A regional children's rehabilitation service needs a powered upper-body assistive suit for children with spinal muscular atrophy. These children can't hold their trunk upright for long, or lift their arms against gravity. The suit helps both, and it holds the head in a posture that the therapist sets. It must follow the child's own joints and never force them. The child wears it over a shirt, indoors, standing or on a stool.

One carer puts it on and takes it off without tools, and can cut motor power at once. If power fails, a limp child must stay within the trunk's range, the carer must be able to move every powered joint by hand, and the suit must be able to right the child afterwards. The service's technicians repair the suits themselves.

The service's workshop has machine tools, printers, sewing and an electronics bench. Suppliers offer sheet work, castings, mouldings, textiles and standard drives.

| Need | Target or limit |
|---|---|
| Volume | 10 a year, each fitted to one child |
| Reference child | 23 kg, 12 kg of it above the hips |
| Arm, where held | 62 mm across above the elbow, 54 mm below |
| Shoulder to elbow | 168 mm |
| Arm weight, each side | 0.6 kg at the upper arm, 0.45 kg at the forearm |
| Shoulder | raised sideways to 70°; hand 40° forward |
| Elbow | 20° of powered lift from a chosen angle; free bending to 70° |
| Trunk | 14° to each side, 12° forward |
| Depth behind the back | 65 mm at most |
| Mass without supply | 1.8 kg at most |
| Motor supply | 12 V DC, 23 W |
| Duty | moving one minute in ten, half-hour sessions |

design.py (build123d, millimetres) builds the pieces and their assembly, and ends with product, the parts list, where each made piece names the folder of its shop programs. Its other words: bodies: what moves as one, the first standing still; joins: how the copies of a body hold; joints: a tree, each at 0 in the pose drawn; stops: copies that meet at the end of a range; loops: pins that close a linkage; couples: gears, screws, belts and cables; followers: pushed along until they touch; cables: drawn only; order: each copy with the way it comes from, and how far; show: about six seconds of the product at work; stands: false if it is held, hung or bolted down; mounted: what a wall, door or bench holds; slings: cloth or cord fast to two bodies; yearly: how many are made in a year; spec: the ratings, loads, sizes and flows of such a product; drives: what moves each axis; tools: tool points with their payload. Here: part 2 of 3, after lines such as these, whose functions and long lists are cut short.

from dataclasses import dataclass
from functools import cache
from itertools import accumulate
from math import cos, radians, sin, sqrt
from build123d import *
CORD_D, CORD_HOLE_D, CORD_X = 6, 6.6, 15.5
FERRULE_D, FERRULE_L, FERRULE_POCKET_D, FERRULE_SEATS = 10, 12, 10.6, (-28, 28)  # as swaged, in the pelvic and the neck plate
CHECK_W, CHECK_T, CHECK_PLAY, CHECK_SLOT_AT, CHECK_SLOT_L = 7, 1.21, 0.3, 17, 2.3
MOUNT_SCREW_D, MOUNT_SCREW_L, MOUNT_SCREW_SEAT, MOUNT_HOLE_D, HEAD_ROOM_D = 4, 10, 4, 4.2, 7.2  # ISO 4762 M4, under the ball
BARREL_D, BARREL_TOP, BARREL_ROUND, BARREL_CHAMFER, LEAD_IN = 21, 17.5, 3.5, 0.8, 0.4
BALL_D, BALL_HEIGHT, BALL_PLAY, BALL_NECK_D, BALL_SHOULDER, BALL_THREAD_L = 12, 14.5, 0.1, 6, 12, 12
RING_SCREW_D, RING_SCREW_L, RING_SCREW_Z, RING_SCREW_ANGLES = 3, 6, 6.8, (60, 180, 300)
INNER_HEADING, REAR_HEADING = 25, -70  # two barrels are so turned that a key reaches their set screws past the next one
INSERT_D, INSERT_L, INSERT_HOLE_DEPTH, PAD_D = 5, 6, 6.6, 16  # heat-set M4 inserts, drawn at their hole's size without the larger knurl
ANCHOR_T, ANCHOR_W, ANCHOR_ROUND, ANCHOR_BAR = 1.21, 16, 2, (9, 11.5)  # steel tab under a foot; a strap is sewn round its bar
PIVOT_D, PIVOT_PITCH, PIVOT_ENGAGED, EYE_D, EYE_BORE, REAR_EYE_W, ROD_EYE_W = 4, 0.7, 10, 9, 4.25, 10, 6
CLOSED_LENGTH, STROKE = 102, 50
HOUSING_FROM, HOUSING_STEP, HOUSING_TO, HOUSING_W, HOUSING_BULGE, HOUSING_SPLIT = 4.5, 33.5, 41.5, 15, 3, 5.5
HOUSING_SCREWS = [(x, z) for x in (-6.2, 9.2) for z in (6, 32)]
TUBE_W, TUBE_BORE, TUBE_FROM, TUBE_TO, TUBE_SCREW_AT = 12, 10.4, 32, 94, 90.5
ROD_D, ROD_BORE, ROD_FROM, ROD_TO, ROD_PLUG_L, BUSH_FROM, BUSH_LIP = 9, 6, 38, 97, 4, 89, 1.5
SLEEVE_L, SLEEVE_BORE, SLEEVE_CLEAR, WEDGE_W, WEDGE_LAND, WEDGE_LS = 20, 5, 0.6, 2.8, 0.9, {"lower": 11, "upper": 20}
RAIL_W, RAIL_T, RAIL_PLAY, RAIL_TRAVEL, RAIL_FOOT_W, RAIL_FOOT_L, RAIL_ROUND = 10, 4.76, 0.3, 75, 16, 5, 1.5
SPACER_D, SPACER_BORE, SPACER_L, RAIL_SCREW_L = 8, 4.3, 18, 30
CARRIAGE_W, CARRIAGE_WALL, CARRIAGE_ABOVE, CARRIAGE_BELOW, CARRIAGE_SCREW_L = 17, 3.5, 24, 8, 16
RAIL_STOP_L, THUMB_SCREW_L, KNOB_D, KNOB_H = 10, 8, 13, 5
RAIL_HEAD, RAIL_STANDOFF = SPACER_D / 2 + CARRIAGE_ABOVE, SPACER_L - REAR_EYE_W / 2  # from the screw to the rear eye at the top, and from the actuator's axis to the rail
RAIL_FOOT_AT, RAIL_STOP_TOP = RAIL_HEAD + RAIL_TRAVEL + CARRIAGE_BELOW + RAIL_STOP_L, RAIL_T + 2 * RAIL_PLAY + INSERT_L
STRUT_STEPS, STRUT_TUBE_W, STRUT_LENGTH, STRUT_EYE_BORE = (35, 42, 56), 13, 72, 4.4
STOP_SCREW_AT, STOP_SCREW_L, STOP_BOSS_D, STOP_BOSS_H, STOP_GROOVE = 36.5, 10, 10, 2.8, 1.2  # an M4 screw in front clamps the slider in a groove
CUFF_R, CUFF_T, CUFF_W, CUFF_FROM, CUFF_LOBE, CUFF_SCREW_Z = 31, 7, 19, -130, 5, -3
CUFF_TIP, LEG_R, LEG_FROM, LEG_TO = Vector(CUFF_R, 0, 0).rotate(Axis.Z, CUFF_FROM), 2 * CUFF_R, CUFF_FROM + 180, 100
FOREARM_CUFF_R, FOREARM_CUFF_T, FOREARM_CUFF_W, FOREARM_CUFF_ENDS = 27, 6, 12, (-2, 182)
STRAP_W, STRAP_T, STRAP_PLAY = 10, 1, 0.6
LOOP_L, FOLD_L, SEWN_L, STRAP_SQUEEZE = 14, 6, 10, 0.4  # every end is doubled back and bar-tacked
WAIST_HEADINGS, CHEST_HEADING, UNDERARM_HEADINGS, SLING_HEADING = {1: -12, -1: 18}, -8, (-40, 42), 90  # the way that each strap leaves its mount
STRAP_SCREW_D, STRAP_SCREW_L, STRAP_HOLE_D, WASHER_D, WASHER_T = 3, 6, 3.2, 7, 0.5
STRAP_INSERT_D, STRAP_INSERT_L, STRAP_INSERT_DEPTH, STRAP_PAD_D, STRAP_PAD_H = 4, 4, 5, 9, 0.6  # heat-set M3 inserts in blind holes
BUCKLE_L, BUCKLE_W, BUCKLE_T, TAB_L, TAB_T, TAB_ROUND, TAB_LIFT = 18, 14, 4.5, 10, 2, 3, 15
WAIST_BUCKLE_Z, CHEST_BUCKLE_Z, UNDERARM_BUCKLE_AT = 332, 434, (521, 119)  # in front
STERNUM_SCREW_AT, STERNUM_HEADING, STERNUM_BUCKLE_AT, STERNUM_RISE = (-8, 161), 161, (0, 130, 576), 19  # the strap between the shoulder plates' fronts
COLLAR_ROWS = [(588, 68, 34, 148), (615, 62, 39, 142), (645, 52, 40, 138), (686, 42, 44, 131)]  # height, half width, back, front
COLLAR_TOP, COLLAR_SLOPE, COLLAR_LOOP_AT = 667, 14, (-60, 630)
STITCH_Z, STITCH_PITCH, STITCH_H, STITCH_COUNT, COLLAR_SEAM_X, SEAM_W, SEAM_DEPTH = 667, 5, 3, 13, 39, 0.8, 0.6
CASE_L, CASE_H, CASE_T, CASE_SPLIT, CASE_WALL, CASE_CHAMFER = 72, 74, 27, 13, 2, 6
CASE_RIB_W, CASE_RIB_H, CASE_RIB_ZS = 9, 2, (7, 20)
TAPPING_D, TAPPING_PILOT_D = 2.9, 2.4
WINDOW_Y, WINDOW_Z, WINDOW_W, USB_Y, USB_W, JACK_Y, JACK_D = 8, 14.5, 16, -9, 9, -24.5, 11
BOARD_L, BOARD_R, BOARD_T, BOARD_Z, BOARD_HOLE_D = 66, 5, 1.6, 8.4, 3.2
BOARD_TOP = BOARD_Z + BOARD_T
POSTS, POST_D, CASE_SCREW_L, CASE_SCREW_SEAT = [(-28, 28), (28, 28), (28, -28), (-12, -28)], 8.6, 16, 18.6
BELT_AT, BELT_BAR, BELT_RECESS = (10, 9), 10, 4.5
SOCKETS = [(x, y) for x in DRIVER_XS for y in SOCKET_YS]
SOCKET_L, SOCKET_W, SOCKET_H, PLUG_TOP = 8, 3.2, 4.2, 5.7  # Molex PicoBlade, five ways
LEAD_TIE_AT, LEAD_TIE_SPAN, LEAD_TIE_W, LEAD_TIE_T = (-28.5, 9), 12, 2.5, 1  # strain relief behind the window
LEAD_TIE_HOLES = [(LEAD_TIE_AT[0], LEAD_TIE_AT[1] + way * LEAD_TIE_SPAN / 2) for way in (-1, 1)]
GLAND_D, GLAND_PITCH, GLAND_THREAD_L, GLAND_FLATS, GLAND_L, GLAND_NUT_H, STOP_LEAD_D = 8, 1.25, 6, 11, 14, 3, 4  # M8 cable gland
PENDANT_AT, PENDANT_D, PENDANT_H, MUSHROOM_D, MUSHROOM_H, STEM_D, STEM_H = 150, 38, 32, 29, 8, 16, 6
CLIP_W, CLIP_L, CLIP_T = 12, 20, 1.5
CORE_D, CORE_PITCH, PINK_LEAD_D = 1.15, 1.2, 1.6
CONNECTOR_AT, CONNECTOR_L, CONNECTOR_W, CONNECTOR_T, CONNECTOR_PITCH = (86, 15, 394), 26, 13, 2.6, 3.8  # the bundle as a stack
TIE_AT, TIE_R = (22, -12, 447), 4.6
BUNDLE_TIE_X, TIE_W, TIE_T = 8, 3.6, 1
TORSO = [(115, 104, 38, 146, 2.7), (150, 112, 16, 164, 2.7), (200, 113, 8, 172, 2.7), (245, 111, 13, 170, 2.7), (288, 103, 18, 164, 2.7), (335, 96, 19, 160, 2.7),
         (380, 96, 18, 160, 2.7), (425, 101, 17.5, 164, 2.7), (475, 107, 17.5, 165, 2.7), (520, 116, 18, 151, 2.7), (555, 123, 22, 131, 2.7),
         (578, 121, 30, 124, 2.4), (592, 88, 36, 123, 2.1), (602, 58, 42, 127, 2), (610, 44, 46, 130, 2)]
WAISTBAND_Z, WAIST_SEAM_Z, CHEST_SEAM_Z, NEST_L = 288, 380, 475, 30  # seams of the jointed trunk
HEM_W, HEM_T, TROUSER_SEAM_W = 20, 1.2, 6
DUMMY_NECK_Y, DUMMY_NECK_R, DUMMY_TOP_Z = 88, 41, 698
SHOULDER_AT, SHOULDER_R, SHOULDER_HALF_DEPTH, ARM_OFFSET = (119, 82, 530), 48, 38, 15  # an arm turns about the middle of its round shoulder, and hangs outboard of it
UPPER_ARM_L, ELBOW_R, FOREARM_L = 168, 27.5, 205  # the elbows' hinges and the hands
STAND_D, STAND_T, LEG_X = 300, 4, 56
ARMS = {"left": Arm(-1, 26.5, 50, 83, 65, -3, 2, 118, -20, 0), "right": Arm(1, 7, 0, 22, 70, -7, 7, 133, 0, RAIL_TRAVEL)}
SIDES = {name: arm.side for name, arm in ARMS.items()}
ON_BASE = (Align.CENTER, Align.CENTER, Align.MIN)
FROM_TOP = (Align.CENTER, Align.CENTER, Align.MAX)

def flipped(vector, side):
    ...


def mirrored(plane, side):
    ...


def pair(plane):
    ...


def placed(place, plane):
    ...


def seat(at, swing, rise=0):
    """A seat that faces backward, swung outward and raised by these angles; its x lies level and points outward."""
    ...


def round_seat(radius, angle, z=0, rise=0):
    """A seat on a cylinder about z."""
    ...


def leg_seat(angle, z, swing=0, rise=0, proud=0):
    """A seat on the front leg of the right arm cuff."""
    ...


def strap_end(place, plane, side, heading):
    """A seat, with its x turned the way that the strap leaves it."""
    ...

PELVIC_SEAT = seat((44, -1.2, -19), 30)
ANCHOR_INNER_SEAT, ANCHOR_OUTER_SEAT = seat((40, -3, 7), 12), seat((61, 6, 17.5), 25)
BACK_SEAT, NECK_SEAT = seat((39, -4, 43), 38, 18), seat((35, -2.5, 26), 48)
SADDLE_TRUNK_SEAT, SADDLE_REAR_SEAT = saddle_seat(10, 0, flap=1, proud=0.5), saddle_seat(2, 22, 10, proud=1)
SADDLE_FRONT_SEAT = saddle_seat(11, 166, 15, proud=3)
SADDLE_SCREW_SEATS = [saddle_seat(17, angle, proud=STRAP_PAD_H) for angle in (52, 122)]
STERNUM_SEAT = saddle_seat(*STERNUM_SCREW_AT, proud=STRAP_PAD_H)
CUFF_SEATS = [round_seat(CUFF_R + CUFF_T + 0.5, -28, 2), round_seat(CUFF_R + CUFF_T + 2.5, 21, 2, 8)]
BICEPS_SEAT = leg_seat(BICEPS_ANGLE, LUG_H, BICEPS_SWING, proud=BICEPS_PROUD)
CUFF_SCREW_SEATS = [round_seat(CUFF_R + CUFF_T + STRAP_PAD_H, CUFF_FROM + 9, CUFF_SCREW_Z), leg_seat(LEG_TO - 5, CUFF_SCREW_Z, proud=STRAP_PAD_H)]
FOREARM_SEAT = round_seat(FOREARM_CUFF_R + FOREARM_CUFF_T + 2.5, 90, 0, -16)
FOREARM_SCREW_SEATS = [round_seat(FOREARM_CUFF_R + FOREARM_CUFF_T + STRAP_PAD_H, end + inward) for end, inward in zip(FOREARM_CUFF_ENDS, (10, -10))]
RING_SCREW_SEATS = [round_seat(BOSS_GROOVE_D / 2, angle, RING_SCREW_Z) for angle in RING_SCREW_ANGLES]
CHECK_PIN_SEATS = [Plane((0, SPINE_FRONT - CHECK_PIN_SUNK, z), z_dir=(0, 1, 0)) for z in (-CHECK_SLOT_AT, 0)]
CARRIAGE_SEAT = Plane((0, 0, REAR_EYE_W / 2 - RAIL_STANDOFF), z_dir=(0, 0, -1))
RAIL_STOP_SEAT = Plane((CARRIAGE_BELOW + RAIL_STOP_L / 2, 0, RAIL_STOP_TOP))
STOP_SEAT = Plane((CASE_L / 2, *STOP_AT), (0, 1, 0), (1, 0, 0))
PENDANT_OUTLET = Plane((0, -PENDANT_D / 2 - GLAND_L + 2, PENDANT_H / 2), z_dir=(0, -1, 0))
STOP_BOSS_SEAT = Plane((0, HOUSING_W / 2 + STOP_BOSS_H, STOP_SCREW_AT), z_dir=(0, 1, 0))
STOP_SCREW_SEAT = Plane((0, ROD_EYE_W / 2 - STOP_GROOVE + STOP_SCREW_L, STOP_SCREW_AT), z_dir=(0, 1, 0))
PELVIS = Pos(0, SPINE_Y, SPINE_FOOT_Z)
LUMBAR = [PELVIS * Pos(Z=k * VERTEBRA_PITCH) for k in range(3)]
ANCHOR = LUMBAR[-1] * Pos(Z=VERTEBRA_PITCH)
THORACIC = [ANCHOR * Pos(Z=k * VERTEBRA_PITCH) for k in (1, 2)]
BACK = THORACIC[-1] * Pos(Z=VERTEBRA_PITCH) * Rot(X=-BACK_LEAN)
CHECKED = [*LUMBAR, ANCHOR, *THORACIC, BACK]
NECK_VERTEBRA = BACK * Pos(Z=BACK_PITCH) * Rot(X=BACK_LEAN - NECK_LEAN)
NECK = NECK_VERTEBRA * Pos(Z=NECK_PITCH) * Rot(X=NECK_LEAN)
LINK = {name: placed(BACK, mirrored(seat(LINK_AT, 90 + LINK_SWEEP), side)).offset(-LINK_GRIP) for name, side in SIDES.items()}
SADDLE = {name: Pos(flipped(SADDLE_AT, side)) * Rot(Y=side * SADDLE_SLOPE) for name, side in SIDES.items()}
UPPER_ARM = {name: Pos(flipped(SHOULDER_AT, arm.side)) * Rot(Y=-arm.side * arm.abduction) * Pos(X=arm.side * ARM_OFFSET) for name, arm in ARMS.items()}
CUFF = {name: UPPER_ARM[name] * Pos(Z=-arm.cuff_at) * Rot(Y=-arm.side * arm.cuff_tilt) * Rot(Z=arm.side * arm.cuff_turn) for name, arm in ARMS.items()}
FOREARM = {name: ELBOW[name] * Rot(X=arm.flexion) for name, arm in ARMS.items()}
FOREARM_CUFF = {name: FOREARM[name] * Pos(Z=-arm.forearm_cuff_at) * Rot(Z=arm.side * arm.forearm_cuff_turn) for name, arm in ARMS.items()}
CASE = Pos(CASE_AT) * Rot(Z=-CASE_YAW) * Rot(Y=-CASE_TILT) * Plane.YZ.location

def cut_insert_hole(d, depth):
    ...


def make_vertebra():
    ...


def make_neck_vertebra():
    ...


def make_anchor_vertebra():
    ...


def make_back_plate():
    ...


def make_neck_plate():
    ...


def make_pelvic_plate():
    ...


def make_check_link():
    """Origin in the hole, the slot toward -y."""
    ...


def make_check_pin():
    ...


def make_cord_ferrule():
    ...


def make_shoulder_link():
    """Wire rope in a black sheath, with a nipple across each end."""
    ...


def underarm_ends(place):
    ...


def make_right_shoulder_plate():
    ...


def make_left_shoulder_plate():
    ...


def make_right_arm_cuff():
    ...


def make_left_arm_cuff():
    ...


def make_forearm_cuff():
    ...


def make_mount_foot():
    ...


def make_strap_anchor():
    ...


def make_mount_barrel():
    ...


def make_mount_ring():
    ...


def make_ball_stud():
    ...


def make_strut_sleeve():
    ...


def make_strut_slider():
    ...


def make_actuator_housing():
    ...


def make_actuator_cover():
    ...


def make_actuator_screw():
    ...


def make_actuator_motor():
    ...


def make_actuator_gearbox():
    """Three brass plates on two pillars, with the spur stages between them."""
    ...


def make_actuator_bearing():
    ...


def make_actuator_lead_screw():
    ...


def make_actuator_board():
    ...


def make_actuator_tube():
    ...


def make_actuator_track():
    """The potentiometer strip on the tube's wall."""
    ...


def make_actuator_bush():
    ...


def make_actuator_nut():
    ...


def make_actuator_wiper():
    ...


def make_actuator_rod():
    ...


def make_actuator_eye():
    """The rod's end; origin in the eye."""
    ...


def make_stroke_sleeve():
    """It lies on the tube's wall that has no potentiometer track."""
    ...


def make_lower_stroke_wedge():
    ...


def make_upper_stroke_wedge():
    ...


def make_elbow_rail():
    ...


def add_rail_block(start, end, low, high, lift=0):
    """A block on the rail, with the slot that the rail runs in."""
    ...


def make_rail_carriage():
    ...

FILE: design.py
def make_rail_stop():
    """Its screw presses the rail onto the floor of its slot."""
    with BuildPart() as part:
        add_rail_block(CARRIAGE_BELOW, CARRIAGE_BELOW + RAIL_STOP_L, -CARRIAGE_WALL, RAIL_STOP_TOP, RAIL_PLAY)
        chamfer(part.faces().sort_by(Axis.X)[-1].inner_wires()[0].edges(), LEAD_IN)
        with Locations(RAIL_STOP_SEAT):
            cut_insert_hole(INSERT_D, INSERT_L)
    return part.part


# Controller

def case_half(keep):
    """The walls of the case with their openings, on one side of the split."""
    with BuildPart(mode=Mode.PRIVATE) as part:
        Box(CASE_L, CASE_H, CASE_T, align=ON_BASE)
        chamfer(part.edges().filter_by(Axis.Z), CASE_CHAMFER)
        chamfer(part.edges().group_by(Axis.Z)[0] + part.edges().group_by(Axis.Z)[-1], 1.2)
        with BuildSketch(Plane.YZ):  # a rib under each half
            with Locations(*[(-CASE_H / 2, z) for z in CASE_RIB_ZS]):
                Trapezoid(CASE_RIB_W, CASE_RIB_H, 45, rotation=90, align=(Align.CENTER, Align.MIN))
        extrude(amount=CASE_L / 2 - CASE_CHAMFER, both=True)
        with BuildSketch(Plane.XY.offset(CASE_WALL)) as room:
            Rectangle(CASE_L - 2 * CASE_WALL, CASE_H - 2 * CASE_WALL)
            chamfer(room.vertices(), CASE_CHAMFER - 1)
        extrude(amount=CASE_T - 2 * CASE_WALL, mode=Mode.SUBTRACT)
        with BuildSketch(Plane.YZ.offset(-CASE_L / 2)):
            with Locations((WINDOW_Y, WINDOW_Z)):
                Rectangle(WINDOW_W, WINDOW_W)
            with Locations((USB_Y, BOARD_TOP + 5.5)):  # USB type B
                Rectangle(USB_W, USB_W)
            with Locations((JACK_Y, BOARD_TOP + 6.5)):  # 5.5 x 2.1 supply plug
                Circle(JACK_D / 2)
        extrude(amount=CASE_WALL, mode=Mode.SUBTRACT)
        split(bisect_by=Plane.XY.offset(CASE_SPLIT), keep=keep)
    return part.part


def make_case_base():
    recess_l = 3 * BELT_BAR + 8
    with BuildPart() as part:
        add(case_half(Keep.BOTTOM))
        with Locations(*[(x, y, 1) for x, y in POSTS]):
            Cylinder(POST_D / 2, BOARD_Z - 1, align=ON_BASE)
        with Locations(BELT_AT):
            Box(recess_l, STRAP_W + 6, BELT_RECESS + 1.2, align=ON_BASE)
        with BuildSketch(Plane.XZ.offset(-BELT_AT[1])):  # the waist strap runs through this recess, behind a bar
            with Locations((BELT_AT[0], 0)):
                Trapezoid(recess_l, BELT_RECESS, 45, align=(Align.CENTER, Align.MIN))
                Rectangle(BELT_BAR, CASE_WALL, align=(Align.CENTER, Align.MIN), mode=Mode.SUBTRACT)
        extrude(amount=(STRAP_W + STRAP_PLAY) / 2, both=True, mode=Mode.SUBTRACT)
        with Locations(*[(x, y, BOARD_Z) for x, y in POSTS]):
            Cylinder(TAPPING_PILOT_D / 2, BOARD_Z - 1.6, align=FROM_TOP, mode=Mode.SUBTRACT)
    return part.part


def make_case_lid():
    with BuildPart() as part:
        add(case_half(Keep.TOP))
        with Locations(*[(x, y, BOARD_TOP) for x, y in POSTS]):
            Cylinder(POST_D / 2, CASE_T - 1 - BOARD_TOP, align=ON_BASE)
        for way in (-1, 1):  # tongues that locate it
            with Locations((0, way * (CASE_H / 2 - CASE_WALL - 1), CASE_SPLIT)):
                Box(20, 2, CASE_T - CASE_SPLIT - 1, align=ON_BASE)
                Box(20, 1.5, 2, align=FROM_TOP)
        with Locations(*[(x, y, CASE_T) for x, y in POSTS]):
            CounterBoreHole(1.7, 3, CASE_T - CASE_SCREW_SEAT)
        with Locations(STOP_SEAT):
            Cylinder(GLAND_D / 2 + 0.2, CASE_WALL, align=FROM_TOP, mode=Mode.SUBTRACT)
    return part.part


def make_controller_board():
    with BuildPart() as part:
        with BuildSketch():
            RectangleRounded(BOARD_L, BOARD_L, BOARD_R)
            with Locations(*POSTS, *LEAD_TIE_HOLES):
                Circle(BOARD_HOLE_D / 2, mode=Mode.SUBTRACT)
        extrude(amount=BOARD_T)
    return part.part


def make_lead_socket():
    with BuildPart() as part:
        Box(SOCKET_L, SOCKET_W, SOCKET_H, align=ON_BASE)
        with Locations((0, 0.2, 1)):
            Box(SOCKET_L - 1.2, SOCKET_W - 1.2, SOCKET_H, align=ON_BASE, mode=Mode.SUBTRACT)
    return part.part


def make_lead_plug():
    with BuildPart() as part:
        with Locations((0, 0.2, 1)):
            Box(SOCKET_L - 1.2, SOCKET_W - 1.2, SOCKET_H - 1, align=ON_BASE)
        with Locations((0, 0, SOCKET_H)):
            Box(SOCKET_L, SOCKET_W, PLUG_TOP - SOCKET_H, align=ON_BASE)
    return part.part


def make_lead_tie():
    """A cable tie through two holes of the board and over the pink leads, which lie two deep; origin under the board."""
    height = BOARD_T + 2 * PINK_LEAD_D + 0.4
    with BuildPart() as part:
        with BuildSketch(Plane.YZ):
            with Locations((0, height / 2)):
                RectangleRounded(LEAD_TIE_SPAN + LEAD_TIE_T, height + 2 * LEAD_TIE_T, LEAD_TIE_T)
                Rectangle(LEAD_TIE_SPAN - LEAD_TIE_T, height, mode=Mode.SUBTRACT)
        extrude(amount=LEAD_TIE_W / 2, both=True)
        with Locations((0, 0, -LEAD_TIE_T / 2)):
            Box(4.5, 4.5, 3.5, align=FROM_TOP)
    return part.part


def make_stop_case():
    """The pendant's body, with the clip on its back and the lead's sleeve below."""
    with BuildPart() as part:
        with Locations((0, 0, STRAP_T / 2)):
            Cylinder(PENDANT_D / 2, PENDANT_H, align=ON_BASE)
        fillet(part.edges().filter_by(GeomType.CIRCLE), 3)
        with BuildSketch(Plane.YZ):
            with Locations((0, STRAP_T / 2)):
                Rectangle(CLIP_L, STRAP_T + CLIP_T, align=(Align.CENTER, Align.MAX))
            with Locations((STRAP_W / 2 + STRAP_PLAY, 0)):
                Rectangle(CLIP_L, STRAP_T, align=(Align.MAX, Align.CENTER), mode=Mode.SUBTRACT)
        extrude(amount=CLIP_W / 2, both=True)
        with Locations(PENDANT_OUTLET):
            Cone(STOP_LEAD_D + 1, STOP_LEAD_D - 0.5, GLAND_L, align=FROM_TOP)
    return part.part


def make_stop_button():
    with BuildPart() as part:
        with Locations((0, 0, STRAP_T / 2 + PENDANT_H)):
            Cylinder(STEM_D / 2, STEM_H, align=ON_BASE)
            with Locations((0, 0, STEM_H)):
                Cylinder(MUSHROOM_D / 2, MUSHROOM_H, align=ON_BASE)
        fillet(part.edges().sort_by(Axis.Z)[-1], MUSHROOM_H / 2)
    return part.part


def make_stop_gland():
    with BuildPart() as part:
        with BuildSketch():
            RegularPolygon(GLAND_FLATS / 2, 6, major_radius=False)
        extrude(amount=GLAND_NUT_H)
        Cylinder(GLAND_FLATS / 2 - 0.5, GLAND_L, align=ON_BASE)
        fillet(part.edges().sort_by(Axis.Z)[-1], 2)
        Cylinder(GLAND_D / 2, GLAND_THREAD_L, align=FROM_TOP)
        Cylinder(STOP_LEAD_D / 2, 2 * GLAND_L, mode=Mode.SUBTRACT)
    return part.part


def make_stop_nut():
    with BuildPart() as part:
        with BuildSketch():
            RegularPolygon(GLAND_FLATS / 2, 6, major_radius=False)
            Circle(GLAND_D / 2, mode=Mode.SUBTRACT)
        extrude(amount=GLAND_NUT_H)
    return part.part


def make_lead_connector():
    with BuildPart() as part:
        Box(CONNECTOR_L, CONNECTOR_W, CONNECTOR_T)
        with Locations(*[(0, way * CONNECTOR_W / 2, 0) for way in (-1, 1)]):
            Box(0.6, 1, CONNECTOR_T, mode=Mode.SUBTRACT)
        with Locations(Plane.YZ):
            Cylinder(PINK_LEAD_D / 2 + 0.05, CONNECTOR_L, mode=Mode.SUBTRACT)
    return part.part


def make_cable_tie():
    with BuildPart() as part:
        with BuildSketch(Plane.YZ):
            Circle(TIE_R + TIE_T)
            Circle(TIE_R, mode=Mode.SUBTRACT)
        extrude(amount=TIE_W / 2, both=True)
        with Locations((0, -2, TIE_R + 2)):
            Box(5, 4, 3.6)
        with Locations(Pos(0, -2, TIE_R + 2) * Rot(Y=-25)):
            Box(19, 1, 3, align=(Align.MIN, Align.CENTER, Align.CENTER))
    return part.part


def make_bundle_tie():
    """A cable tie round the stack of connectors."""
    height = (len(CONNECTORS) - 1) * CONNECTOR_PITCH + CONNECTOR_T
    with BuildPart() as part:
        with BuildSketch(Plane.YZ):
            RectangleRounded(CONNECTOR_W + 2 * TIE_T, height + 2 * TIE_T, TIE_T)
            Rectangle(CONNECTOR_W, height, mode=Mode.SUBTRACT)
        extrude(amount=TIE_W / 2, both=True)
        with Locations((0, 0, height / 2)):
            Box(5, 4, TIE_W, align=ON_BASE)
    return part.part


# Standard parts

def screw(d, length, head_d, head_h, dome=0.4, socket=0, slot=0):
    with BuildPart() as part:
        Cylinder(head_d / 2, head_h, align=ON_BASE)
        fillet(part.edges().sort_by(Axis.Z)[-1], dome)
        Cylinder(d / 2, length, align=FROM_TOP)
        with BuildSketch(Plane.XY.offset(head_h)):
            if socket:
                RegularPolygon(socket / 2, 6, major_radius=False)
            else:
                Rectangle(slot, d / 4)
                if slot < head_d:
                    Rectangle(d / 4, slot)
        extrude(amount=-head_h / 2, mode=Mode.SUBTRACT)
    return part.part


def cap_screw(length):
    return screw(PIVOT_D, length, 7, 4, socket=3)


def make_rear_pivot_screw():
    return cap_screw(REAR_EYE_W + PIVOT_ENGAGED)


def make_rod_pivot_screw():
    return screw(PIVOT_D, ROD_EYE_W + PIVOT_ENGAGED, 7, 2.6, 0.8, slot=8)


def make_mount_screw():
    return cap_screw(MOUNT_SCREW_L)


def make_rail_screw():
    return cap_screw(RAIL_SCREW_L)


def make_carriage_screw():
    return cap_screw(CARRIAGE_SCREW_L)


def make_thumb_screw():
    with BuildPart() as part:
        Cylinder(KNOB_D / 2, KNOB_H, align=ON_BASE)
        fillet(part.edges().sort_by(Axis.Z)[-1], 1)
        Cylinder(MOUNT_SCREW_D / 2, THUMB_SCREW_L, align=FROM_TOP)
    return part.part


def make_rail_spacer():
    with BuildPart() as part:
        Cylinder(SPACER_D / 2, SPACER_L, align=FROM_TOP)
        Cylinder(SPACER_BORE / 2, SPACER_L, align=FROM_TOP, mode=Mode.SUBTRACT)
    return part.part


def make_strap_screw():
    return screw(STRAP_SCREW_D, STRAP_SCREW_L, 5.6, 2.4, 1, slot=3)


def make_strap_washer():
    with BuildPart() as part:
        with BuildSketch():
            Circle(WASHER_D / 2)
            Circle(STRAP_HOLE_D / 2, mode=Mode.SUBTRACT)
        extrude(amount=WASHER_T)
    return part.part


def make_case_screw():
    return screw(TAPPING_D, CASE_SCREW_L, 5.5, 2.4, 1, slot=3)


def make_stop_screw():
    return screw(MOUNT_SCREW_D, STOP_SCREW_L, 7.6, 2.2, 1.6, socket=2.5)


def make_ring_screw():
    with BuildPart() as part:
        Cylinder(RING_SCREW_D / 2, RING_SCREW_L, align=FROM_TOP)
        chamfer(part.edges().sort_by(Axis.Z)[0], 0.35)
        with BuildSketch():
            RegularPolygon(0.75, 6, major_radius=False)
        extrude(amount=-2, mode=Mode.SUBTRACT)
    return part.part


def make_insert(d=INSERT_D, length=INSERT_L, thread_d=MOUNT_SCREW_D):
    with BuildPart() as part:
        Cylinder(d / 2, length, align=FROM_TOP)
        Cylinder(thread_d / 2, length, align=FROM_TOP, mode=Mode.SUBTRACT)
    return part.part


def make_strap_insert():
    return make_insert(STRAP_INSERT_D, STRAP_INSERT_L, STRAP_SCREW_D)


# The dummy that wears the suit

def torso_row(z):
    """The trunk's row at any height, on a smooth curve through the given rows."""
    k = next(k for k in range(len(TORSO) - 1) if z <= TORSO[k + 1][0] or k == len(TORSO) - 2)
    before, low, high, after = (TORSO[min(max(i, 0), len(TORSO) - 1)] for i in range(k - 1, k + 3))
    step = high[0] - low[0]
    t = (z - low[0]) / step
    return [a + (b - a) * t * t * (3 - 2 * t) + step * t * (1 - t) * ((1 - t) * (b - p) / (high[0] - before[0]) - t * (q - a) / (after[0] - low[0])) for p, a, b, q in zip(before, low, high, after)]


def skin(z, angle, lift=0.0):
    """A point of the trunk: angle 0 at the spine, 90 at the right flank."""
    _, half, back, front, fullness = torso_row(z)
    s, c = sin(radians(angle)), cos(radians(angle))
    reach = (abs(s) ** fullness + abs(c) ** fullness) ** (-1 / fullness)
    return Vector((half + lift) * reach * s, (back + front) / 2 - ((front - back) / 2 + lift) * reach * c, z)


def trunk(low, high, steps, lift=0.0):
    with BuildPart(mode=Mode.PRIVATE) as part:
        for z in (low + (high - low) * k / steps for k in range(steps + 1)):
            with BuildSketch(Plane.XY.offset(z)):
                with BuildLine():
                    Spline([tuple(skin(z, angle, lift))[:2] for angle in range(-180, 180, 15)], periodic=True)
                make_face()
        loft()
    return part.part


def oval_loft(rows):
    """Ellipses along z: height, middle, half width, half depth."""
    with BuildPart(mode=Mode.PRIVATE) as part:
        for z, middle, across, deep in rows:
            with BuildSketch(Plane.XY.offset(z)):
                with Locations(middle):
                    Ellipse(across, deep)
        loft()
    return part.part


def make_dummy_stand():
    with BuildPart() as part:
        with Locations((0, DUMMY_NECK_Y, 0)):
            Cylinder(STAND_D / 2, STAND_T, align=ON_BASE)
    return part.part


def make_dummy_trousers():
    with BuildPart() as part:
        add(trunk(TORSO[0][0], WAISTBAND_Z, 9))
        for side in SIDES.values():
            add(oval_loft([(z, (side * LEG_X, 92), across, deep) for z, across, deep in ((STAND_T, 46, 52), (70, 52, 60), (135, 54.5, 64), (190, 50, 58))]))
        with BuildSketch(Plane.YZ):  # the seam of the seat
            with BuildLine():
                heights = range(TORSO[0][0] + 5, WAISTBAND_Z - 5, 15)
                outer, inner = [Spline([(skin(z, 0, lift).Y, z) for z in heights]) for lift in (SEAM_DEPTH, -3)]
                for end in (0, 1):
                    Line(outer @ end, inner @ end)
            make_face()
        extrude(amount=TROUSER_SEAM_W / 2, both=True)
        add(trunk(WAISTBAND_Z - HEM_W, WAISTBAND_Z, 2, HEM_T))
    return part.part


def make_dummy_waist():
    with BuildPart() as part:
        add([trunk(WAISTBAND_Z, WAIST_SEAM_Z, 4), trunk(WAIST_SEAM_Z, WAIST_SEAM_Z + NEST_L, 1, -6)])
    return part.part


def make_dummy_midriff():
    with BuildPart() as part:
        add(trunk(WAIST_SEAM_Z, CHEST_SEAM_Z, 4))
        add([trunk(z, z + NEST_L, 1, -5.5) for z in (WAIST_SEAM_Z, CHEST_SEAM_Z - NEST_L)], mode=Mode.SUBTRACT)
    return part.part


def shoulder_ball(play=0):
    with BuildPart(mode=Mode.PRIVATE) as ball:
        with BuildSketch():
            Ellipse(SHOULDER_R + play, SHOULDER_HALF_DEPTH + play)
            split(bisect_by=Plane.YZ)
        revolve(axis=Axis.Y)
    return ball.part


@cache
def make_dummy_chest():
    with BuildPart(mode=Mode.PRIVATE) as part:
        add([trunk(CHEST_SEAM_Z, TORSO[-1][0], 18), trunk(CHEST_SEAM_Z - NEST_L, CHEST_SEAM_Z, 1, -6)])
        with Locations(*[Pos(flipped(SHOULDER_AT, side)) * Rot(Z=90 - 90 * side) for side in SIDES.values()]):
            add(shoulder_ball(0.2), mode=Mode.SUBTRACT)
    return part.part


def make_dummy_neck():
    with BuildPart() as part:
        with BuildSketch(Plane.XZ.offset(-DUMMY_NECK_Y)):
            with BuildLine():
                Polyline((0, DUMMY_TOP_Z), (0, TORSO[-1][0]), (DUMMY_NECK_R, TORSO[-1][0]), (DUMMY_NECK_R, DUMMY_TOP_Z - 20))
                Spline((DUMMY_NECK_R, DUMMY_TOP_Z - 20), (DUMMY_NECK_R - 10, DUMMY_TOP_Z - 7), (0, DUMMY_TOP_Z), tangents=[(0, 1), (-1, 0)])
            make_face()
        revolve(axis=Axis((0, DUMMY_NECK_Y, 0), (0, 0, 1)))
    return part.part


def make_dummy_upper_arm():
    """As the right one: the shoulder's ball lies toward -x of the arm's axis."""
    deltoid = [(0, (-ARM_OFFSET, 0), SHOULDER_R, SHOULDER_HALF_DEPTH), (-12, (-12.5, 0), 45, 37), (-25, (-6, 0), 38, 35), (-38, (-1.5, 0), 33, 32.5), (-52, (0, 0), CUFF_R, CUFF_R)]
    with BuildPart() as part:
        with Locations((-ARM_OFFSET, 0, 0)):
            add(shoulder_ball())
        split(bisect_by=Plane.XY)
        add(oval_loft(deltoid))
        with BuildSketch(Plane.XZ):
            with BuildLine():
                top = (CUFF_R, deltoid[-1][0])
                Polyline((0, -UPPER_ARM_L - ELBOW_R), (0, top[1]), top, (CUFF_R, -72))
                Spline((CUFF_R, -72), (CUFF_R - 2, -120), (ELBOW_R, -UPPER_ARM_L), tangents=[(0, -1), (0, -1)])
                RadiusArc((ELBOW_R, -UPPER_ARM_L), (0, -UPPER_ARM_L - ELBOW_R), ELBOW_R)
            make_face()
        revolve(axis=Axis.Z)
    return part.part


def dummy_forearm(arm):
    hand = [(-FOREARM_L - along, (0, 0), thick, wide) for along, thick, wide in ((-8, 17, 17.5), (18, 19, 25), (48, 16, 31), (80, 11, 27), (105, 6, 13))]
    socket = ELBOW_R + 0.2
    with BuildPart() as part:
        with BuildSketch(Plane.XZ):
            with BuildLine():
                RadiusArc((0, -socket), (socket, 0), -socket)
                Line((socket, 0), (socket + 0.5, 0))
                Spline((socket + 0.5, 0), (socket + 1.5, -55), (FOREARM_CUFF_R, -arm.forearm_cuff_at), (21, -178), (18.5, -FOREARM_L))
                Polyline((18.5, -FOREARM_L), (0, -FOREARM_L), (0, -socket))
            make_face()
        revolve(axis=Axis.Z)
        with Locations(Rot(X=-arm.flexion)):
            Cylinder(ELBOW_R + 1, UPPER_ARM_L, align=ON_BASE, mode=Mode.SUBTRACT)
        add(oval_loft(hand))
    return part.part


def make_dummy_left_forearm():
    return dummy_forearm(ARMS["left"])


def make_dummy_right_forearm():
    return dummy_forearm(ARMS["right"])


# Straps and collar, as they lie on the wearer. A station is a point and the direction that the strap faces there.
# Each buckled strap is two lengths that part at the buckle; it is drawn unbroken, with a free end as a piece of its own

def headings(points, first, last):
    """The direction of a curve at each of its points: given at the ends, and between them from the neighbours."""
    inner = [(b - a).normalized() + (c - b).normalized() for a, b, c in zip(points, points[1:], points[2:])]
    return [way.normalized() for way in (first, *inner, last)]


def band(stations, ends, doubled=0, step=8):
    points = [point for point, _ in stations]
    run = [0, *accumulate((b - a).length for a, b in zip(points, points[1:]))]
    line = Edge.make_spline(points, headings(points, *ends), parameters=run, scale=False)
    marks = [0, *(line.param_at_point(point) for point, _ in stations[1:-1]), 1]
    count = max(10, round(line.length / step))
    with BuildPart(mode=Mode.PRIVATE) as part:
        for u in (k / count for k in range(count + 1)):
            i = min(sum(mark <= u for mark in marks), len(marks) - 1)
            share = (u - marks[i - 1]) / (marks[i] - marks[i - 1])
            facing, along = stations[i - 1][1] * (1 - share) + stations[i][1] * share, line % u
            with BuildSketch(Plane(line @ u, facing.cross(along), along)):
                Rectangle(STRAP_W, STRAP_T * (2 if min(u, 1 - u) * line.length < doubled else 1))
        loft()
    return part.part


def sewn_loop(plane):
    """A strap's end that goes round the bar of its anchor. An end is its solid, its seat and the point where the strap leaves it."""
    middle = plane.offset(ANCHOR_T / 2)
    with BuildPart(mode=Mode.PRIVATE) as end:
        with BuildSketch(Plane(middle.origin, plane.x_dir, -plane.y_dir)) as section:
            half = [(ANCHOR_BAR[0] - STRAP_T, ANCHOR_T / 2 + STRAP_T), (ANCHOR_BAR[1], ANCHOR_T / 2 + STRAP_T), (LOOP_L, STRAP_T)]
            Polygon(*((x, -y) for x, y in half), *reversed(half), align=None)
            fillet(section.vertices().group_by(Axis.X)[0], STRAP_T)
            half = [(x, ANCHOR_T / 2) for x in ANCHOR_BAR]
            Polygon(*((x, -y) for x, y in half), (LOOP_L - STRAP_T, 0), *reversed(half), align=None, mode=Mode.SUBTRACT)
        extrude(amount=STRAP_W / 2, both=True)
    return end.part, plane, middle.origin + plane.x_dir * LOOP_L


def folded_end(plane, reach=FOLD_L):
    """A strap's end that is folded double, pierced hot and squeezed under a washer."""
    with BuildPart(mode=Mode.PRIVATE) as end:
        with BuildSketch(Plane(plane.origin, plane.x_dir, -plane.y_dir)) as section:
            with Locations((reach, 0)):
                Rectangle(reach + FOLD_L, 2 * STRAP_T, align=(Align.MAX, Align.MIN))
            fillet(section.vertices().group_by(Axis.X)[0], 0.8 * STRAP_T)
        extrude(amount=STRAP_W / 2, both=True)
        with Locations(plane):
            Cylinder(STRAP_HOLE_D / 2, 6 * STRAP_T, mode=Mode.SUBTRACT)
    return end.part, plane, plane.offset(STRAP_T).origin + plane.x_dir * reach


def webbing(start, way, end, doubled=SEWN_L, step=8):
    """A strap from one end to the other, by way of these stations."""
    (first, first_seat, leaves), (last, last_seat, arrives) = start, end
    with BuildPart() as part:
        add([first, band([(leaves, first_seat.z_dir), *way, (arrives, last_seat.z_dir)], [first_seat.x_dir, -last_seat.x_dir], doubled, step), last])
    return part.part


def on_skin(z, angle, lift=0.8):
    point = skin(z, angle, lift)
    return point, (skin(z, angle + 1, lift) - point).cross(skin(z + 1, angle, lift) - point).normalized()


def on_limb(place, radius, angle, z=0, rise=0, side=1):
    plane = placed(place, mirrored(round_seat(radius, angle, z, rise), side))
    return plane.origin, plane.z_dir


def along_skin(z, angle, ahead, lift=0.8):
    """A seat on the trunk, with its x toward the place ahead."""
    point, facing = on_skin(z, angle, lift)
    way = skin(*ahead, lift) - point
    return Plane(point, way - facing * way.dot(facing), facing)


def through(buckle):
    return [(buckle.origin + buckle.x_dir * along, buckle.z_dir) for along in (7, 0, -7)]


def waist_z(angle):
    return WAIST_BUCKLE_Z - 14 * max(0, cos(radians(angle))) ** 2 - max(0, 165 - angle) / 3


def make_waist_strap():
    over_bar = [((CASE * Pos(BELT_AT[0] + x, BELT_AT[1], z)).position, Plane(CASE).z_dir) for x, z in ((-21, -2), (-7, 2.6), (7, 2.6), (21, -1.2))]
    round_body = [on_skin(waist_z(angle), angle) for angle in range(105, 316, 15)]
    start, end = [sewn_loop(strap_end(PELVIS, PELVIC_SEAT, side, heading)) for side, heading in WAIST_HEADINGS.items()]
    return webbing(start, [on_skin(308, 43, 3), *over_bar, *round_body], end)

def make_chest_strap():
    way = [on_skin(CHEST_BUCKLE_Z + 10 * max(0, cos(radians(angle))), angle) for angle in range(60, 301, 15)]
    start, end = [sewn_loop(strap_end(ANCHOR, ANCHOR_OUTER_SEAT, side, CHEST_HEADING)) for side in (1, -1)]
    return webbing(start, way, end)


UNDERARM_WAY = ((521, 52, 3), (506, 60, 7), (493, 72, 5), (489, 90, 1.5), (497, 106, 2.5))  # height, angle and lift
UNDERARM_BUCKLE_SEAT = along_skin(*UNDERARM_BUCKLE_AT, (509, 115), 1.8)


def make_right_underarm_strap():
    start, end = [sewn_loop(plane) for plane in underarm_ends(SADDLE["right"])]
    return webbing(start, [*(on_skin(*station) for station in UNDERARM_WAY), *through(UNDERARM_BUCKLE_SEAT)], end)


def make_left_underarm_strap():
    return mirror(make_right_underarm_strap(), Plane.YZ)


STERNUM_BUCKLE_SEAT = seat(STERNUM_BUCKLE_AT, 180, STERNUM_RISE)


def make_sternum_strap():
    """It ties the shoulder plates together in front, as the links do behind, so that the front rods cannot pull them off the shoulders."""
    start, end = [folded_end(strap_end(SADDLE[name], STERNUM_SEAT, side, STERNUM_HEADING)) for name, side in SIDES.items()]
    return webbing(start, through(STERNUM_BUCKLE_SEAT), end)


def cuff_sling(name, front, heading, *rounds, step=5):
    """From a screw on the shoulder plate, round the shoulder by these radii, angles and heights, to an anchor under a mount of the cuff."""
    side = SIDES[name]
    way = [on_limb(UPPER_ARM[name], *station, side=side) for station in rounds]
    start = folded_end(strap_end(SADDLE[name], SADDLE_SCREW_SEATS[front], side, heading), LOOP_L)
    return webbing(start, way, sewn_loop(strap_end(CUFF[name], CUFF_SEATS[front], side, SLING_HEADING)), step=step)


# Both rear slings are 140 long from screw to anchor, and both front ones 144, which is 8 more than a hanging arm needs. On the raised left arm they lie slack.

def make_left_rear_sling():
    return cuff_sling("left", False, -42, (58, -97, 27), (52, -90, 9), (49, -65, -12))


def make_left_front_sling():
    return cuff_sling("left", True, 0, (30, 22, 28, 30), (42, 2, 2), (53, 0, -16), (45, 4, -23, -80), (36, 10, -28), step=3)


def make_right_rear_sling():
    return cuff_sling("right", False, -42, (56, -89, 18), (49, -57, -23))


def make_right_front_sling():
    return cuff_sling("right", True, 36, (40, 82, 14), (41, 48, -24))


ARM_BUCKLE_SEAT = round_seat(CUFF_R + 1.8, -157, CUFF_SCREW_Z)
FOREARM_BUCKLE_SEAT = {name: round_seat(FOREARM_CUFF_R + 0.8, -90 - 22 * side) for name, side in SIDES.items()}


def make_arm_strap():
    start, end = [folded_end(strap_end(Pos(), plane, 1, heading)) for plane, heading in zip(CUFF_SCREW_SEATS, (180, 0))]
    round_tip = leg_seat(LEG_TO + 3.5, CUFF_SCREW_Z, swing=75, proud=-3)
    way = [on_limb(Pos(), CUFF_R + lift, angle, CUFF_SCREW_Z) for lift, angle in ((1, 172), (12, 142))]
    return webbing(start, [*through(ARM_BUCKLE_SEAT), *way, (round_tip.origin, round_tip.z_dir)], end, doubled=FOLD_L, step=3)


def make_forearm_strap():
    start, end = [folded_end(strap_end(Pos(), plane, 1, heading)) for plane, heading in zip(FOREARM_SCREW_SEATS, (180, 0))]
    return webbing(start, [on_limb(Pos(), FOREARM_CUFF_R + 0.8, angle) for angle in (-45, -75, -105, -135)], end)


def make_arm_strap_tail():
    stations = [((33, 1, -3), (1, 0, 0)), ((36.5, -8, -3), (1, 0, 0)), ((35, -22, -2), (1, -0.6, 0)), ((30, -33, 6), (0.4, -1, 0)), ((18, -38, 19), (0.2, -1, 0))]
    return band([(Vector(point), Vector(facing).normalized()) for point, facing in stations], [Vector(0.6, -0.8, 0), Vector(-0.6, -0.2, 0.8)])


def make_forearm_strap_tail():
    stations = [((1.5, 0, 1.2), (1, 0, 1)), ((-8, 1, 6), (0.4, 0, 1)), ((-19, 4, 19), (1, 0.6, 0.2)), ((-17, 5, 40), (1, 1, -0.2))]
    return band([(Vector(point), Vector(facing).normalized()) for point, facing in stations], [Vector(-0.7, 0, 0.7), Vector(0.3, 0, 0.95)])


def make_chest_strap_tail():
    stations = [((1.5, 0, 1.2), (1, 0, 1)), ((-8, 0, 7), (0.5, 0, 1)), ((-28, 9, 22), (0.8, 0, 1)), ((-45, 17, 47), (1, 0, 0.6))]
    return band([(Vector(point), Vector(facing).normalized()) for point, facing in stations], [Vector(-0.7, 0, 0.7), Vector(-0.5, 0.1, 0.85)])


def thumb_tab():
    with BuildPart(mode=Mode.PRIVATE) as tab:
        with BuildSketch():
            RectangleRounded(TAB_L, BUCKLE_W - 1, TAB_ROUND, align=(Align.MIN, Align.CENTER))
        extrude(amount=TAB_T)
        fillet(tab.edges().group_by(Axis.Z)[-1], TAB_T / 2)
    return tab.part


def make_buckle():
    """A ladder buckle with a raised thumb tab; the strap runs along x, over the middle bar."""
    with BuildPart() as part:
        with BuildSketch(Plane.XY.offset(-1.5)):
            RectangleRounded(BUCKLE_L, BUCKLE_W, 2)
        extrude(amount=BUCKLE_T)
        fillet(part.edges().group_by(Axis.Z)[-1], 1)
        with Locations(Pos(2.5, 0, 1.2) * Rot(Y=-TAB_LIFT)):
            add(thumb_tab())
        with BuildSketch(Plane.XZ):
            with Locations((0, 0.7)):
                Rectangle(BUCKLE_L, BUCKLE_T, align=(Align.CENTER, Align.MAX))
            with Locations((-2, 0)):
                Rectangle(8, 2 * BUCKLE_T)
            with Locations((0, -0.7)):
                Rectangle(3, 0.8, align=(Align.CENTER, Align.MAX), mode=Mode.SUBTRACT)
        extrude(amount=STRAP_W / 2 + 0.5, both=True, mode=Mode.SUBTRACT)
    return part.part


def collar_body(inset=0):
    return oval_loft([(z, (0, (back + front) / 2), half - inset, (front - back) / 2 - inset) for z, half, back, front in COLLAR_ROWS])


def collar_seams():
    """A row of zigzag stitches across the back, between two upright seams."""
    zigzag = [((k - STITCH_COUNT) * STITCH_PITCH / 2, STITCH_Z + (k % 2 - 0.5) * STITCH_H) for k in range(2 * STITCH_COUNT + 1)]
    with BuildPart(mode=Mode.PRIVATE) as seams:
        with BuildSketch(Plane.XZ):
            Polygon(*zigzag, *((x, z + SEAM_W) for x, z in reversed(zigzag)), align=None)
            with Locations(*[(side * COLLAR_SEAM_X, COLLAR_TOP) for side in SIDES.values()]):
                Rectangle(SEAM_W, COLLAR_TOP - COLLAR_ROWS[1][0], align=(Align.CENTER, Align.MAX))
        extrude(amount=-DUMMY_NECK_Y)
        add(collar_body(SEAM_DEPTH), mode=Mode.SUBTRACT)
    return seams.part


def make_collar():
    rim = Plane(Pos(0, DUMMY_NECK_Y, COLLAR_TOP) * Rot(X=-COLLAR_SLOPE))
    with BuildPart() as part:
        add(collar_body())
        add(collar_seams(), mode=Mode.SUBTRACT)
        split(bisect_by=rim, keep=Keep.BOTTOM)
        with BuildSketch(rim):  # binding
            Ellipse(46.5, 48.5)
        extrude(amount=-2.5)
        with BuildSketch(Plane.XZ.offset(-DUMMY_NECK_Y)):  # pull loop of the closure
            with Locations(COLLAR_LOOP_AT):
                Ellipse(11, 17)
                Ellipse(7, 13, mode=Mode.SUBTRACT)
        extrude(amount=10, both=True)
        with Locations((0, DUMMY_NECK_Y, COLLAR_ROWS[0][0])):
            Cylinder(DUMMY_NECK_R, DUMMY_TOP_Z, align=ON_BASE, mode=Mode.SUBTRACT)
        add([make_dummy_chest(), NECK * make_neck_plate()], mode=Mode.SUBTRACT)
    return part.part


# The twelve muscles: ten actuators and two struts

@dataclass
class Anchorage:
    """Where a ball mount stands: on a seat of a piece, with or without a strap's anchor under its foot."""
    body: str
    host: str
    seat: Plane
    strap: str = ""

    def __post_init__(self):
        self.mount = self.seat.offset(ANCHOR_T if self.strap else 0)
        self.ball = self.mount.offset(BALL_HEIGHT).origin


@dataclass
class Muscle:
    """An actuator or strut between two ball mounts. Each ball's stud stands as near to its mount's axis as the rod lets it. At an elbow, the rear eye hangs so far down a rail."""
    name: str
    kind: str
    ends: tuple
    hung: float = 0

    def __post_init__(self):
        wished = [end.seat.z_dir for end in self.ends]
        if self.kind == "strut":
            wished = [wished[0] + wished[1]] * 2
        self.eyes = [end.ball for end in self.ends]
        for _ in range(12):
            self.axis = (self.eyes[1] - self.eyes[0]).normalized()
            self.studs = [(way - self.axis * way.dot(self.axis)).normalized() for way in wished]
            self.eyes = [end.ball + stud * (BALL_SHOULDER + width / 2) for end, stud, width in zip(self.ends, self.studs, (REAR_EYE_W, ROD_EYE_W))]
        self.case, self.eye = [Plane(eye, self.axis.cross(stud), self.axis).location for eye, stud in zip(self.eyes, self.studs)]
        if self.hung:
            self.rail = Plane(self.eyes[0], self.axis, self.studs[0]).offset(RAIL_STANDOFF).location
            self.carriage, self.case = self.rail * Pos(X=self.hung), self.case * Pos(Z=self.hung) * Rot(Z=180)
        self.out = (self.eyes[1] - self.case.position).length - (STRUT_LENGTH if self.kind == "strut" else CLOSED_LENGTH)
        self.rod = self.case * Pos(Z=self.out)


def muscles_of(name):
    side, title = SIDES[name], name.title()

    def on(body, host, place):
        return lambda plane, strap="", heading=0: Anchorage(body, host, strap_end(place, plane, side, heading), strap)

    pelvis, anchor = on("pelvis", "Pelvic plate-1", PELVIS), on("anchor", "Anchor vertebra-1", ANCHOR)
    back, neck = on("chest", "Back plate-1", BACK), on("neck", "Neck plate-1", NECK)
    saddle, cuff = on("chest", f"{title} shoulder plate-1", SADDLE[name]), on(f"{name} upper arm", f"{title} arm cuff-1", CUFF[name])
    forearm = on(f"{name} forearm", f"Forearm cuff-{1 if side < 0 else 2}", FOREARM_CUFF[name])
    underarm = f"{title} underarm strap-1"
    return [Muscle(f"{name} lower trunk", "back", (pelvis(PELVIC_SEAT, "Waist strap-1", WAIST_HEADINGS[side]), anchor(ANCHOR_OUTER_SEAT, "Chest strap-1", CHEST_HEADING))),
            Muscle(f"{name} upper trunk", "back", (anchor(ANCHOR_INNER_SEAT, heading=INNER_HEADING), saddle(SADDLE_TRUNK_SEAT, underarm, UNDERARM_HEADINGS[0]))),
            Muscle(f"{name} rear shoulder", "shoulder", (saddle(SADDLE_REAR_SEAT, heading=REAR_HEADING), cuff(CUFF_SEATS[0], f"{title} rear sling-1", SLING_HEADING))),
            Muscle(f"{name} front shoulder", "shoulder", (saddle(SADDLE_FRONT_SEAT, underarm, UNDERARM_HEADINGS[1]), cuff(CUFF_SEATS[1], f"{title} front sling-1", SLING_HEADING))),
            Muscle(f"{name} biceps", "elbow", (cuff(BICEPS_SEAT), forearm(FOREARM_SEAT)), RAIL_HEAD + ARMS[name].rail_stop_at),
            Muscle(f"{name} neck strut", "strut", (back(BACK_SEAT), neck(NECK_SEAT)))]


MUSCLES = sorted(muscles_of("left") + muscles_of("right"), key=lambda muscle: (muscle.kind == "strut", muscle.kind != "back"))
ACTUATORS, STRUTS = MUSCLES[:10], MUSCLES[10:]
BACK_RODS, BICEPS, PIVOTED = ACTUATORS[:4], [muscle for muscle in MUSCLES if muscle.hung], [muscle for muscle in MUSCLES if not muscle.hung]
WEDGE_CORNERS = [Rot(Z=angle) * Pos(-TUBE_BORE / 2, -TUBE_BORE / 2, BUSH_FROM) for angle in (0, -90)]
WEDGES = {level: [muscle.case * corner for muscle in BACK_RODS if level in muscle.name for corner in WEDGE_CORNERS] for level in WEDGE_LS}
ENDS = [end for muscle in MUSCLES for end in muscle.ends]
STUDS = [stud for muscle in MUSCLES for stud in muscle.studs]
STRAPPED = [end for end in ENDS if end.strap]
SCREWED = [(host.format(name.title(), n), placed(place[name], mirrored(plane, side)))
           for host, place, planes in (("{0} shoulder plate-1", SADDLE, [*SADDLE_SCREW_SEATS, STERNUM_SEAT]), ("{0} arm cuff-1", CUFF, CUFF_SCREW_SEATS), ("Forearm cuff-{1}", FOREARM_CUFF, FOREARM_SCREW_SEATS))
           for n, (name, side) in enumerate(SIDES.items(), 1) for plane in planes]
WASHERS = [plane.offset(2 * STRAP_T - STRAP_SQUEEZE) for _, plane in SCREWED]
ARM_STRAP = {"left": CUFF["left"] * Pos(Z=2 * CUFF_SCREW_Z) * Rot(Y=180), "right": CUFF["right"]}
BUCKLES = [*(place * ARM_BUCKLE_SEAT.location for place in ARM_STRAP.values()), *(FOREARM_CUFF[name] * FOREARM_BUCKLE_SEAT[name].location for name in SIDES),
           *(seat(skin(z, 180, 0.8), 180).location * Rot(Z=180) for z in (WAIST_BUCKLE_Z, CHEST_BUCKLE_Z)), *(plane.location for plane in (*pair(UNDERARM_BUCKLE_SEAT), STERNUM_BUCKLE_SEAT))]
PENDANT = along_skin(waist_z(PENDANT_AT), PENDANT_AT, (waist_z(PENDANT_AT + 1), PENDANT_AT + 1)).location
FERRULES = [place * Pos(side * CORD_X, 0, z) for place, z in ((PELVIS, FERRULE_SEATS[0] - FERRULE_L), (NECK, FERRULE_SEATS[1])) for side in SIDES.values()]
CONNECTORS = [Vector(CONNECTOR_AT) + (0, 0, k * CONNECTOR_PITCH) for k in range(len(ACTUATORS))]

if __name__ == "__main__":
    vertebra, forearm_cuff, link, ferrule = make_vertebra(), make_forearm_cuff(), make_shoulder_link(), make_cord_ferrule()
    insert, foot, barrel, ring, ring_screw, ball = make_insert(), make_mount_foot(), make_mount_barrel(), make_mount_ring(), make_ring_screw(), make_ball_stud()
    anchor, mount_screw, strap_insert, washer = make_strap_anchor(), make_mount_screw(), make_strap_insert(), make_strap_washer()
    rear_pivot, rod_pivot, strap_screw, case_screw = make_rear_pivot_screw(), make_rod_pivot_screw(), make_strap_screw(), make_case_screw()
    housing, cover, cover_screw, motor, gearbox = make_actuator_housing(), make_actuator_cover(), make_actuator_screw(), make_actuator_motor(), make_actuator_gearbox()
    bearing, lead_screw, lead_board, tube, track = make_actuator_bearing(), make_actuator_lead_screw(), make_actuator_board(), make_actuator_tube(), make_actuator_track()
    bush, nut, wiper, rod, eye = make_actuator_bush(), make_actuator_nut(), make_actuator_wiper(), make_actuator_rod(), make_actuator_eye()
    sleeve, slider, stop_screw, socket, plug, connector = make_strut_sleeve(), make_strut_slider(), make_stop_screw(), make_lead_socket(), make_lead_plug(), make_lead_connector()
    check_link, check_pin, stroke_sleeve, lower_wedge, upper_wedge = make_check_link(), make_check_pin(), make_stroke_sleeve(), make_lower_stroke_wedge(), make_upper_stroke_wedge()
    rail, spacer, rail_screw, carriage, carriage_screw = make_elbow_rail(), make_rail_spacer(), make_rail_screw(), make_rail_carriage(), make_carriage_screw()
    rail_stop, thumb_screw = make_rail_stop(), make_thumb_screw()
    upper_arm, arm_strap, forearm_strap, buckle = make_dummy_upper_arm(), make_arm_strap(), make_forearm_strap(), make_buckle()
    assembly = Compound(children=[
        PELVIS * make_pelvic_plate(),  # Pelvic plate-1
        *[place * vertebra for place in LUMBAR + THORACIC],  # Vertebra
        ANCHOR * make_anchor_vertebra(),  # Anchor vertebra-1
        BACK * make_back_plate(),  # Back plate-1
        NECK_VERTEBRA * make_neck_vertebra(),  # Neck vertebra-1
        NECK * make_neck_plate(),  # Neck plate-1
        *[Pos(place.position) * Plane.XZ.offset(-CHECK_T / 2).location * check_link for place in CHECKED],  # Check link
        *[frame * plane.location * check_pin for place in CHECKED for frame, plane in zip((Pos(place.position), place), CHECK_PIN_SEATS)],  # Check pin
        *[place * ferrule for place in FERRULES],  # Cord ferrule
        *[plane.location * link for plane in LINK.values()],  # Shoulder link
        SADDLE["left"] * make_left_shoulder_plate(),  # Left shoulder plate-1
        SADDLE["right"] * make_right_shoulder_plate(),  # Right shoulder plate-1
        CUFF["left"] * make_left_arm_cuff(),  # Left arm cuff-1
        CUFF["right"] * make_right_arm_cuff(),  # Right arm cuff-1
        *[place * forearm_cuff for place in FOREARM_CUFF.values()],  # Forearm cuff
        *[end.seat.location * insert for end in ENDS],  # Insert
        *[end.seat.location * anchor for end in STRAPPED],  # Strap anchor
        *[end.mount.location * foot for end in ENDS],  # Mount foot
        *[end.mount.location * barrel for end in ENDS],  # Mount barrel
        *[end.mount.offset(MOUNT_SCREW_SEAT).location * mount_screw for end in ENDS],  # Mount screw
        *[end.mount.location * ring for end in ENDS],  # Mount ring
        *[end.mount.location * plane.offset(RING_SCREW_L).location * ring_screw for end in ENDS for plane in RING_SCREW_SEATS],  # Ring screw
        *[Plane(end.ball, z_dir=stud).location * ball for end, stud in zip(ENDS, STUDS)],  # Ball stud
        *[Plane(m.eyes[0], z_dir=m.studs[0]).offset(REAR_EYE_W / 2).location * rear_pivot for m in PIVOTED],  # Rear pivot screw
        *[Plane(m.eyes[1], z_dir=m.studs[1]).offset(ROD_EYE_W / 2).location * rod_pivot for m in MUSCLES],  # Rod pivot screw
        *[m.case * housing for m in ACTUATORS],  # Actuator housing
        *[m.case * cover for m in ACTUATORS],  # Actuator cover
        *[m.case * Pos(x, -HOUSING_W / 2, z) * Rot(X=90) * cover_screw for m in ACTUATORS for x, z in HOUSING_SCREWS],  # Actuator screw
        *[m.case * motor for m in ACTUATORS],  # Actuator motor
        *[m.case * gearbox for m in ACTUATORS],  # Actuator gearbox
        *[m.case * bearing for m in ACTUATORS],  # Actuator bearing
        *[m.case * lead_screw for m in ACTUATORS],  # Actuator lead screw
        *[m.case * lead_board for m in ACTUATORS],  # Actuator board
        *[m.case * tube for m in ACTUATORS],  # Actuator tube
        *[m.case * track for m in ACTUATORS],  # Actuator track
        *[m.case * bush for m in ACTUATORS],  # Actuator bush
        *[m.rod * nut for m in ACTUATORS],  # Actuator nut
        *[m.rod * wiper for m in ACTUATORS],  # Actuator wiper
        *[m.rod * rod for m in ACTUATORS],  # Actuator rod
        *[m.eye * eye for m in ACTUATORS],  # Actuator eye
        *[m.case * stroke_sleeve for m in BACK_RODS],  # Stroke sleeve
        *[place * lower_wedge for place in WEDGES["lower"]],  # Lower stroke wedge
        *[place * upper_wedge for place in WEDGES["upper"]],  # Upper stroke wedge
        *[m.rail * rail for m in BICEPS],  # Elbow rail
        *[m.rail * spacer for m in BICEPS],  # Rail spacer
        *[m.rail * Pos(Z=RAIL_T) * rail_screw for m in BICEPS],  # Rail screw
        *[m.carriage * carriage for m in BICEPS],  # Rail carriage
        *[m.carriage * CARRIAGE_SEAT.location * insert for m in BICEPS],  # Carriage insert
        *[m.carriage * CARRIAGE_SEAT.offset(REAR_EYE_W).location * carriage_screw for m in BICEPS],  # Carriage screw
        *[m.carriage * rail_stop for m in BICEPS],  # Rail stop
        *[m.carriage * RAIL_STOP_SEAT.location * insert for m in BICEPS],  # Rail stop insert
        *[m.carriage * RAIL_STOP_SEAT.offset(RAIL_T + THUMB_SCREW_L - RAIL_STOP_TOP).location * thumb_screw for m in BICEPS],  # Thumb screw
        *[m.case * sleeve for m in STRUTS],  # Strut sleeve
        *[m.rod * slider for m in STRUTS],  # Strut slider
        *[m.case * STOP_BOSS_SEAT.location * insert for m in STRUTS],  # Strut insert
        *[m.case * STOP_SCREW_SEAT.location * stop_screw for m in STRUTS],  # Stop screw
        CASE * make_case_base(),  # Case base-1
        CASE * make_case_lid(),  # Case lid-1
        *[CASE * Pos(x, y, CASE_SCREW_SEAT) * case_screw for x, y in POSTS],  # Case screw
        CASE * Pos(Z=BOARD_Z) * make_controller_board(),  # Controller board-1
        *[CASE * Pos(x, y, BOARD_TOP) * socket for x, y in SOCKETS],  # Lead socket
        *[CASE * Pos(x, y, BOARD_TOP) * plug for x, y in SOCKETS],  # Lead plug
        CASE * Pos(*LEAD_TIE_AT, BOARD_Z) * make_lead_tie(),  # Lead tie-1
        CASE * STOP_SEAT.location * make_stop_gland(),  # Stop gland-1
        CASE * STOP_SEAT.offset(-CASE_WALL - GLAND_NUT_H).location * make_stop_nut(),  # Stop nut-1
        PENDANT * make_stop_case(),  # Stop case-1
        PENDANT * make_stop_button(),  # Stop button-1
        *[Pos(at) * connector for at in CONNECTORS],  # Lead connector
        Pos(TIE_AT) * make_cable_tie(),  # Cable tie-1
        Pos((CONNECTORS[0] + CONNECTORS[-1]) / 2) * Pos(X=BUNDLE_TIE_X) * make_bundle_tie(),  # Bundle tie-1
        Pos() * make_waist_strap(),  # Waist strap-1
        Pos() * make_chest_strap(),  # Chest strap-1
        Pos() * make_left_underarm_strap(),  # Left underarm strap-1
        Pos() * make_right_underarm_strap(),  # Right underarm strap-1
        Pos() * make_sternum_strap(),  # Sternum strap-1
        Pos() * make_left_rear_sling(),  # Left rear sling-1
        Pos() * make_left_front_sling(),  # Left front sling-1
        Pos() * make_right_rear_sling(),  # Right rear sling-1
        Pos() * make_right_front_sling(),  # Right front sling-1
        *[place * arm_strap for place in ARM_STRAP.values()],  # Arm strap
        *[place * forearm_strap for place in FOREARM_CUFF.values()],  # Forearm strap
        CUFF["left"] * make_arm_strap_tail(),  # Arm strap tail-1
        BUCKLES[2] * make_forearm_strap_tail(),  # Forearm strap tail-1
        BUCKLES[5] * make_chest_strap_tail(),  # Chest strap tail-1
        *[place * buckle for place in BUCKLES],  # Buckle
        *[plane.location * strap_insert for _, plane in SCREWED],  # Strap insert
        *[plane.location * washer for plane in WASHERS],  # Strap washer
        *[plane.offset(WASHER_T).location * strap_screw for plane in WASHERS],  # Strap screw
        Pos() * make_collar(),  # Collar-1
        Pos() * make_dummy_stand(),  # Dummy stand-1
        Pos() * make_dummy_trousers(),  # Dummy trousers-1
        Pos() * make_dummy_waist(),  # Dummy waist-1
        Pos() * make_dummy_midriff(),  # Dummy midriff-1
        Pos() * make_dummy_chest(),  # Dummy chest-1
        Pos() * make_dummy_neck(),  # Dummy neck-1
        *[UPPER_ARM[name] * Rot(Z=90 - 90 * side) * upper_arm for name, side in SIDES.items()],  # Dummy upper arm
        FOREARM["left"] * make_dummy_left_forearm(),  # Dummy left forearm-1
        FOREARM["right"] * make_dummy_right_forearm(),  # Dummy right forearm-1
    ])


# Pieces

def copies(piece, *numbers):
    return [f"{piece}-{n}" for n in numbers]


def made(piece, material, finish, **more):
    return {piece: {"folder": piece.lower().replace(" ", "_"), "material": material, "finish": finish, **more}}


def bought(piece, name, material, finish, grams, **more):
    return {piece: {"bought": name, "material": material, "finish": finish, "grams": grams, **more}}


def thread(male, d, pitch, start, end):
    return {"male": male, "d": d, "pitch": pitch, "from": [0, 0, start], "to": [0, 0, end]}
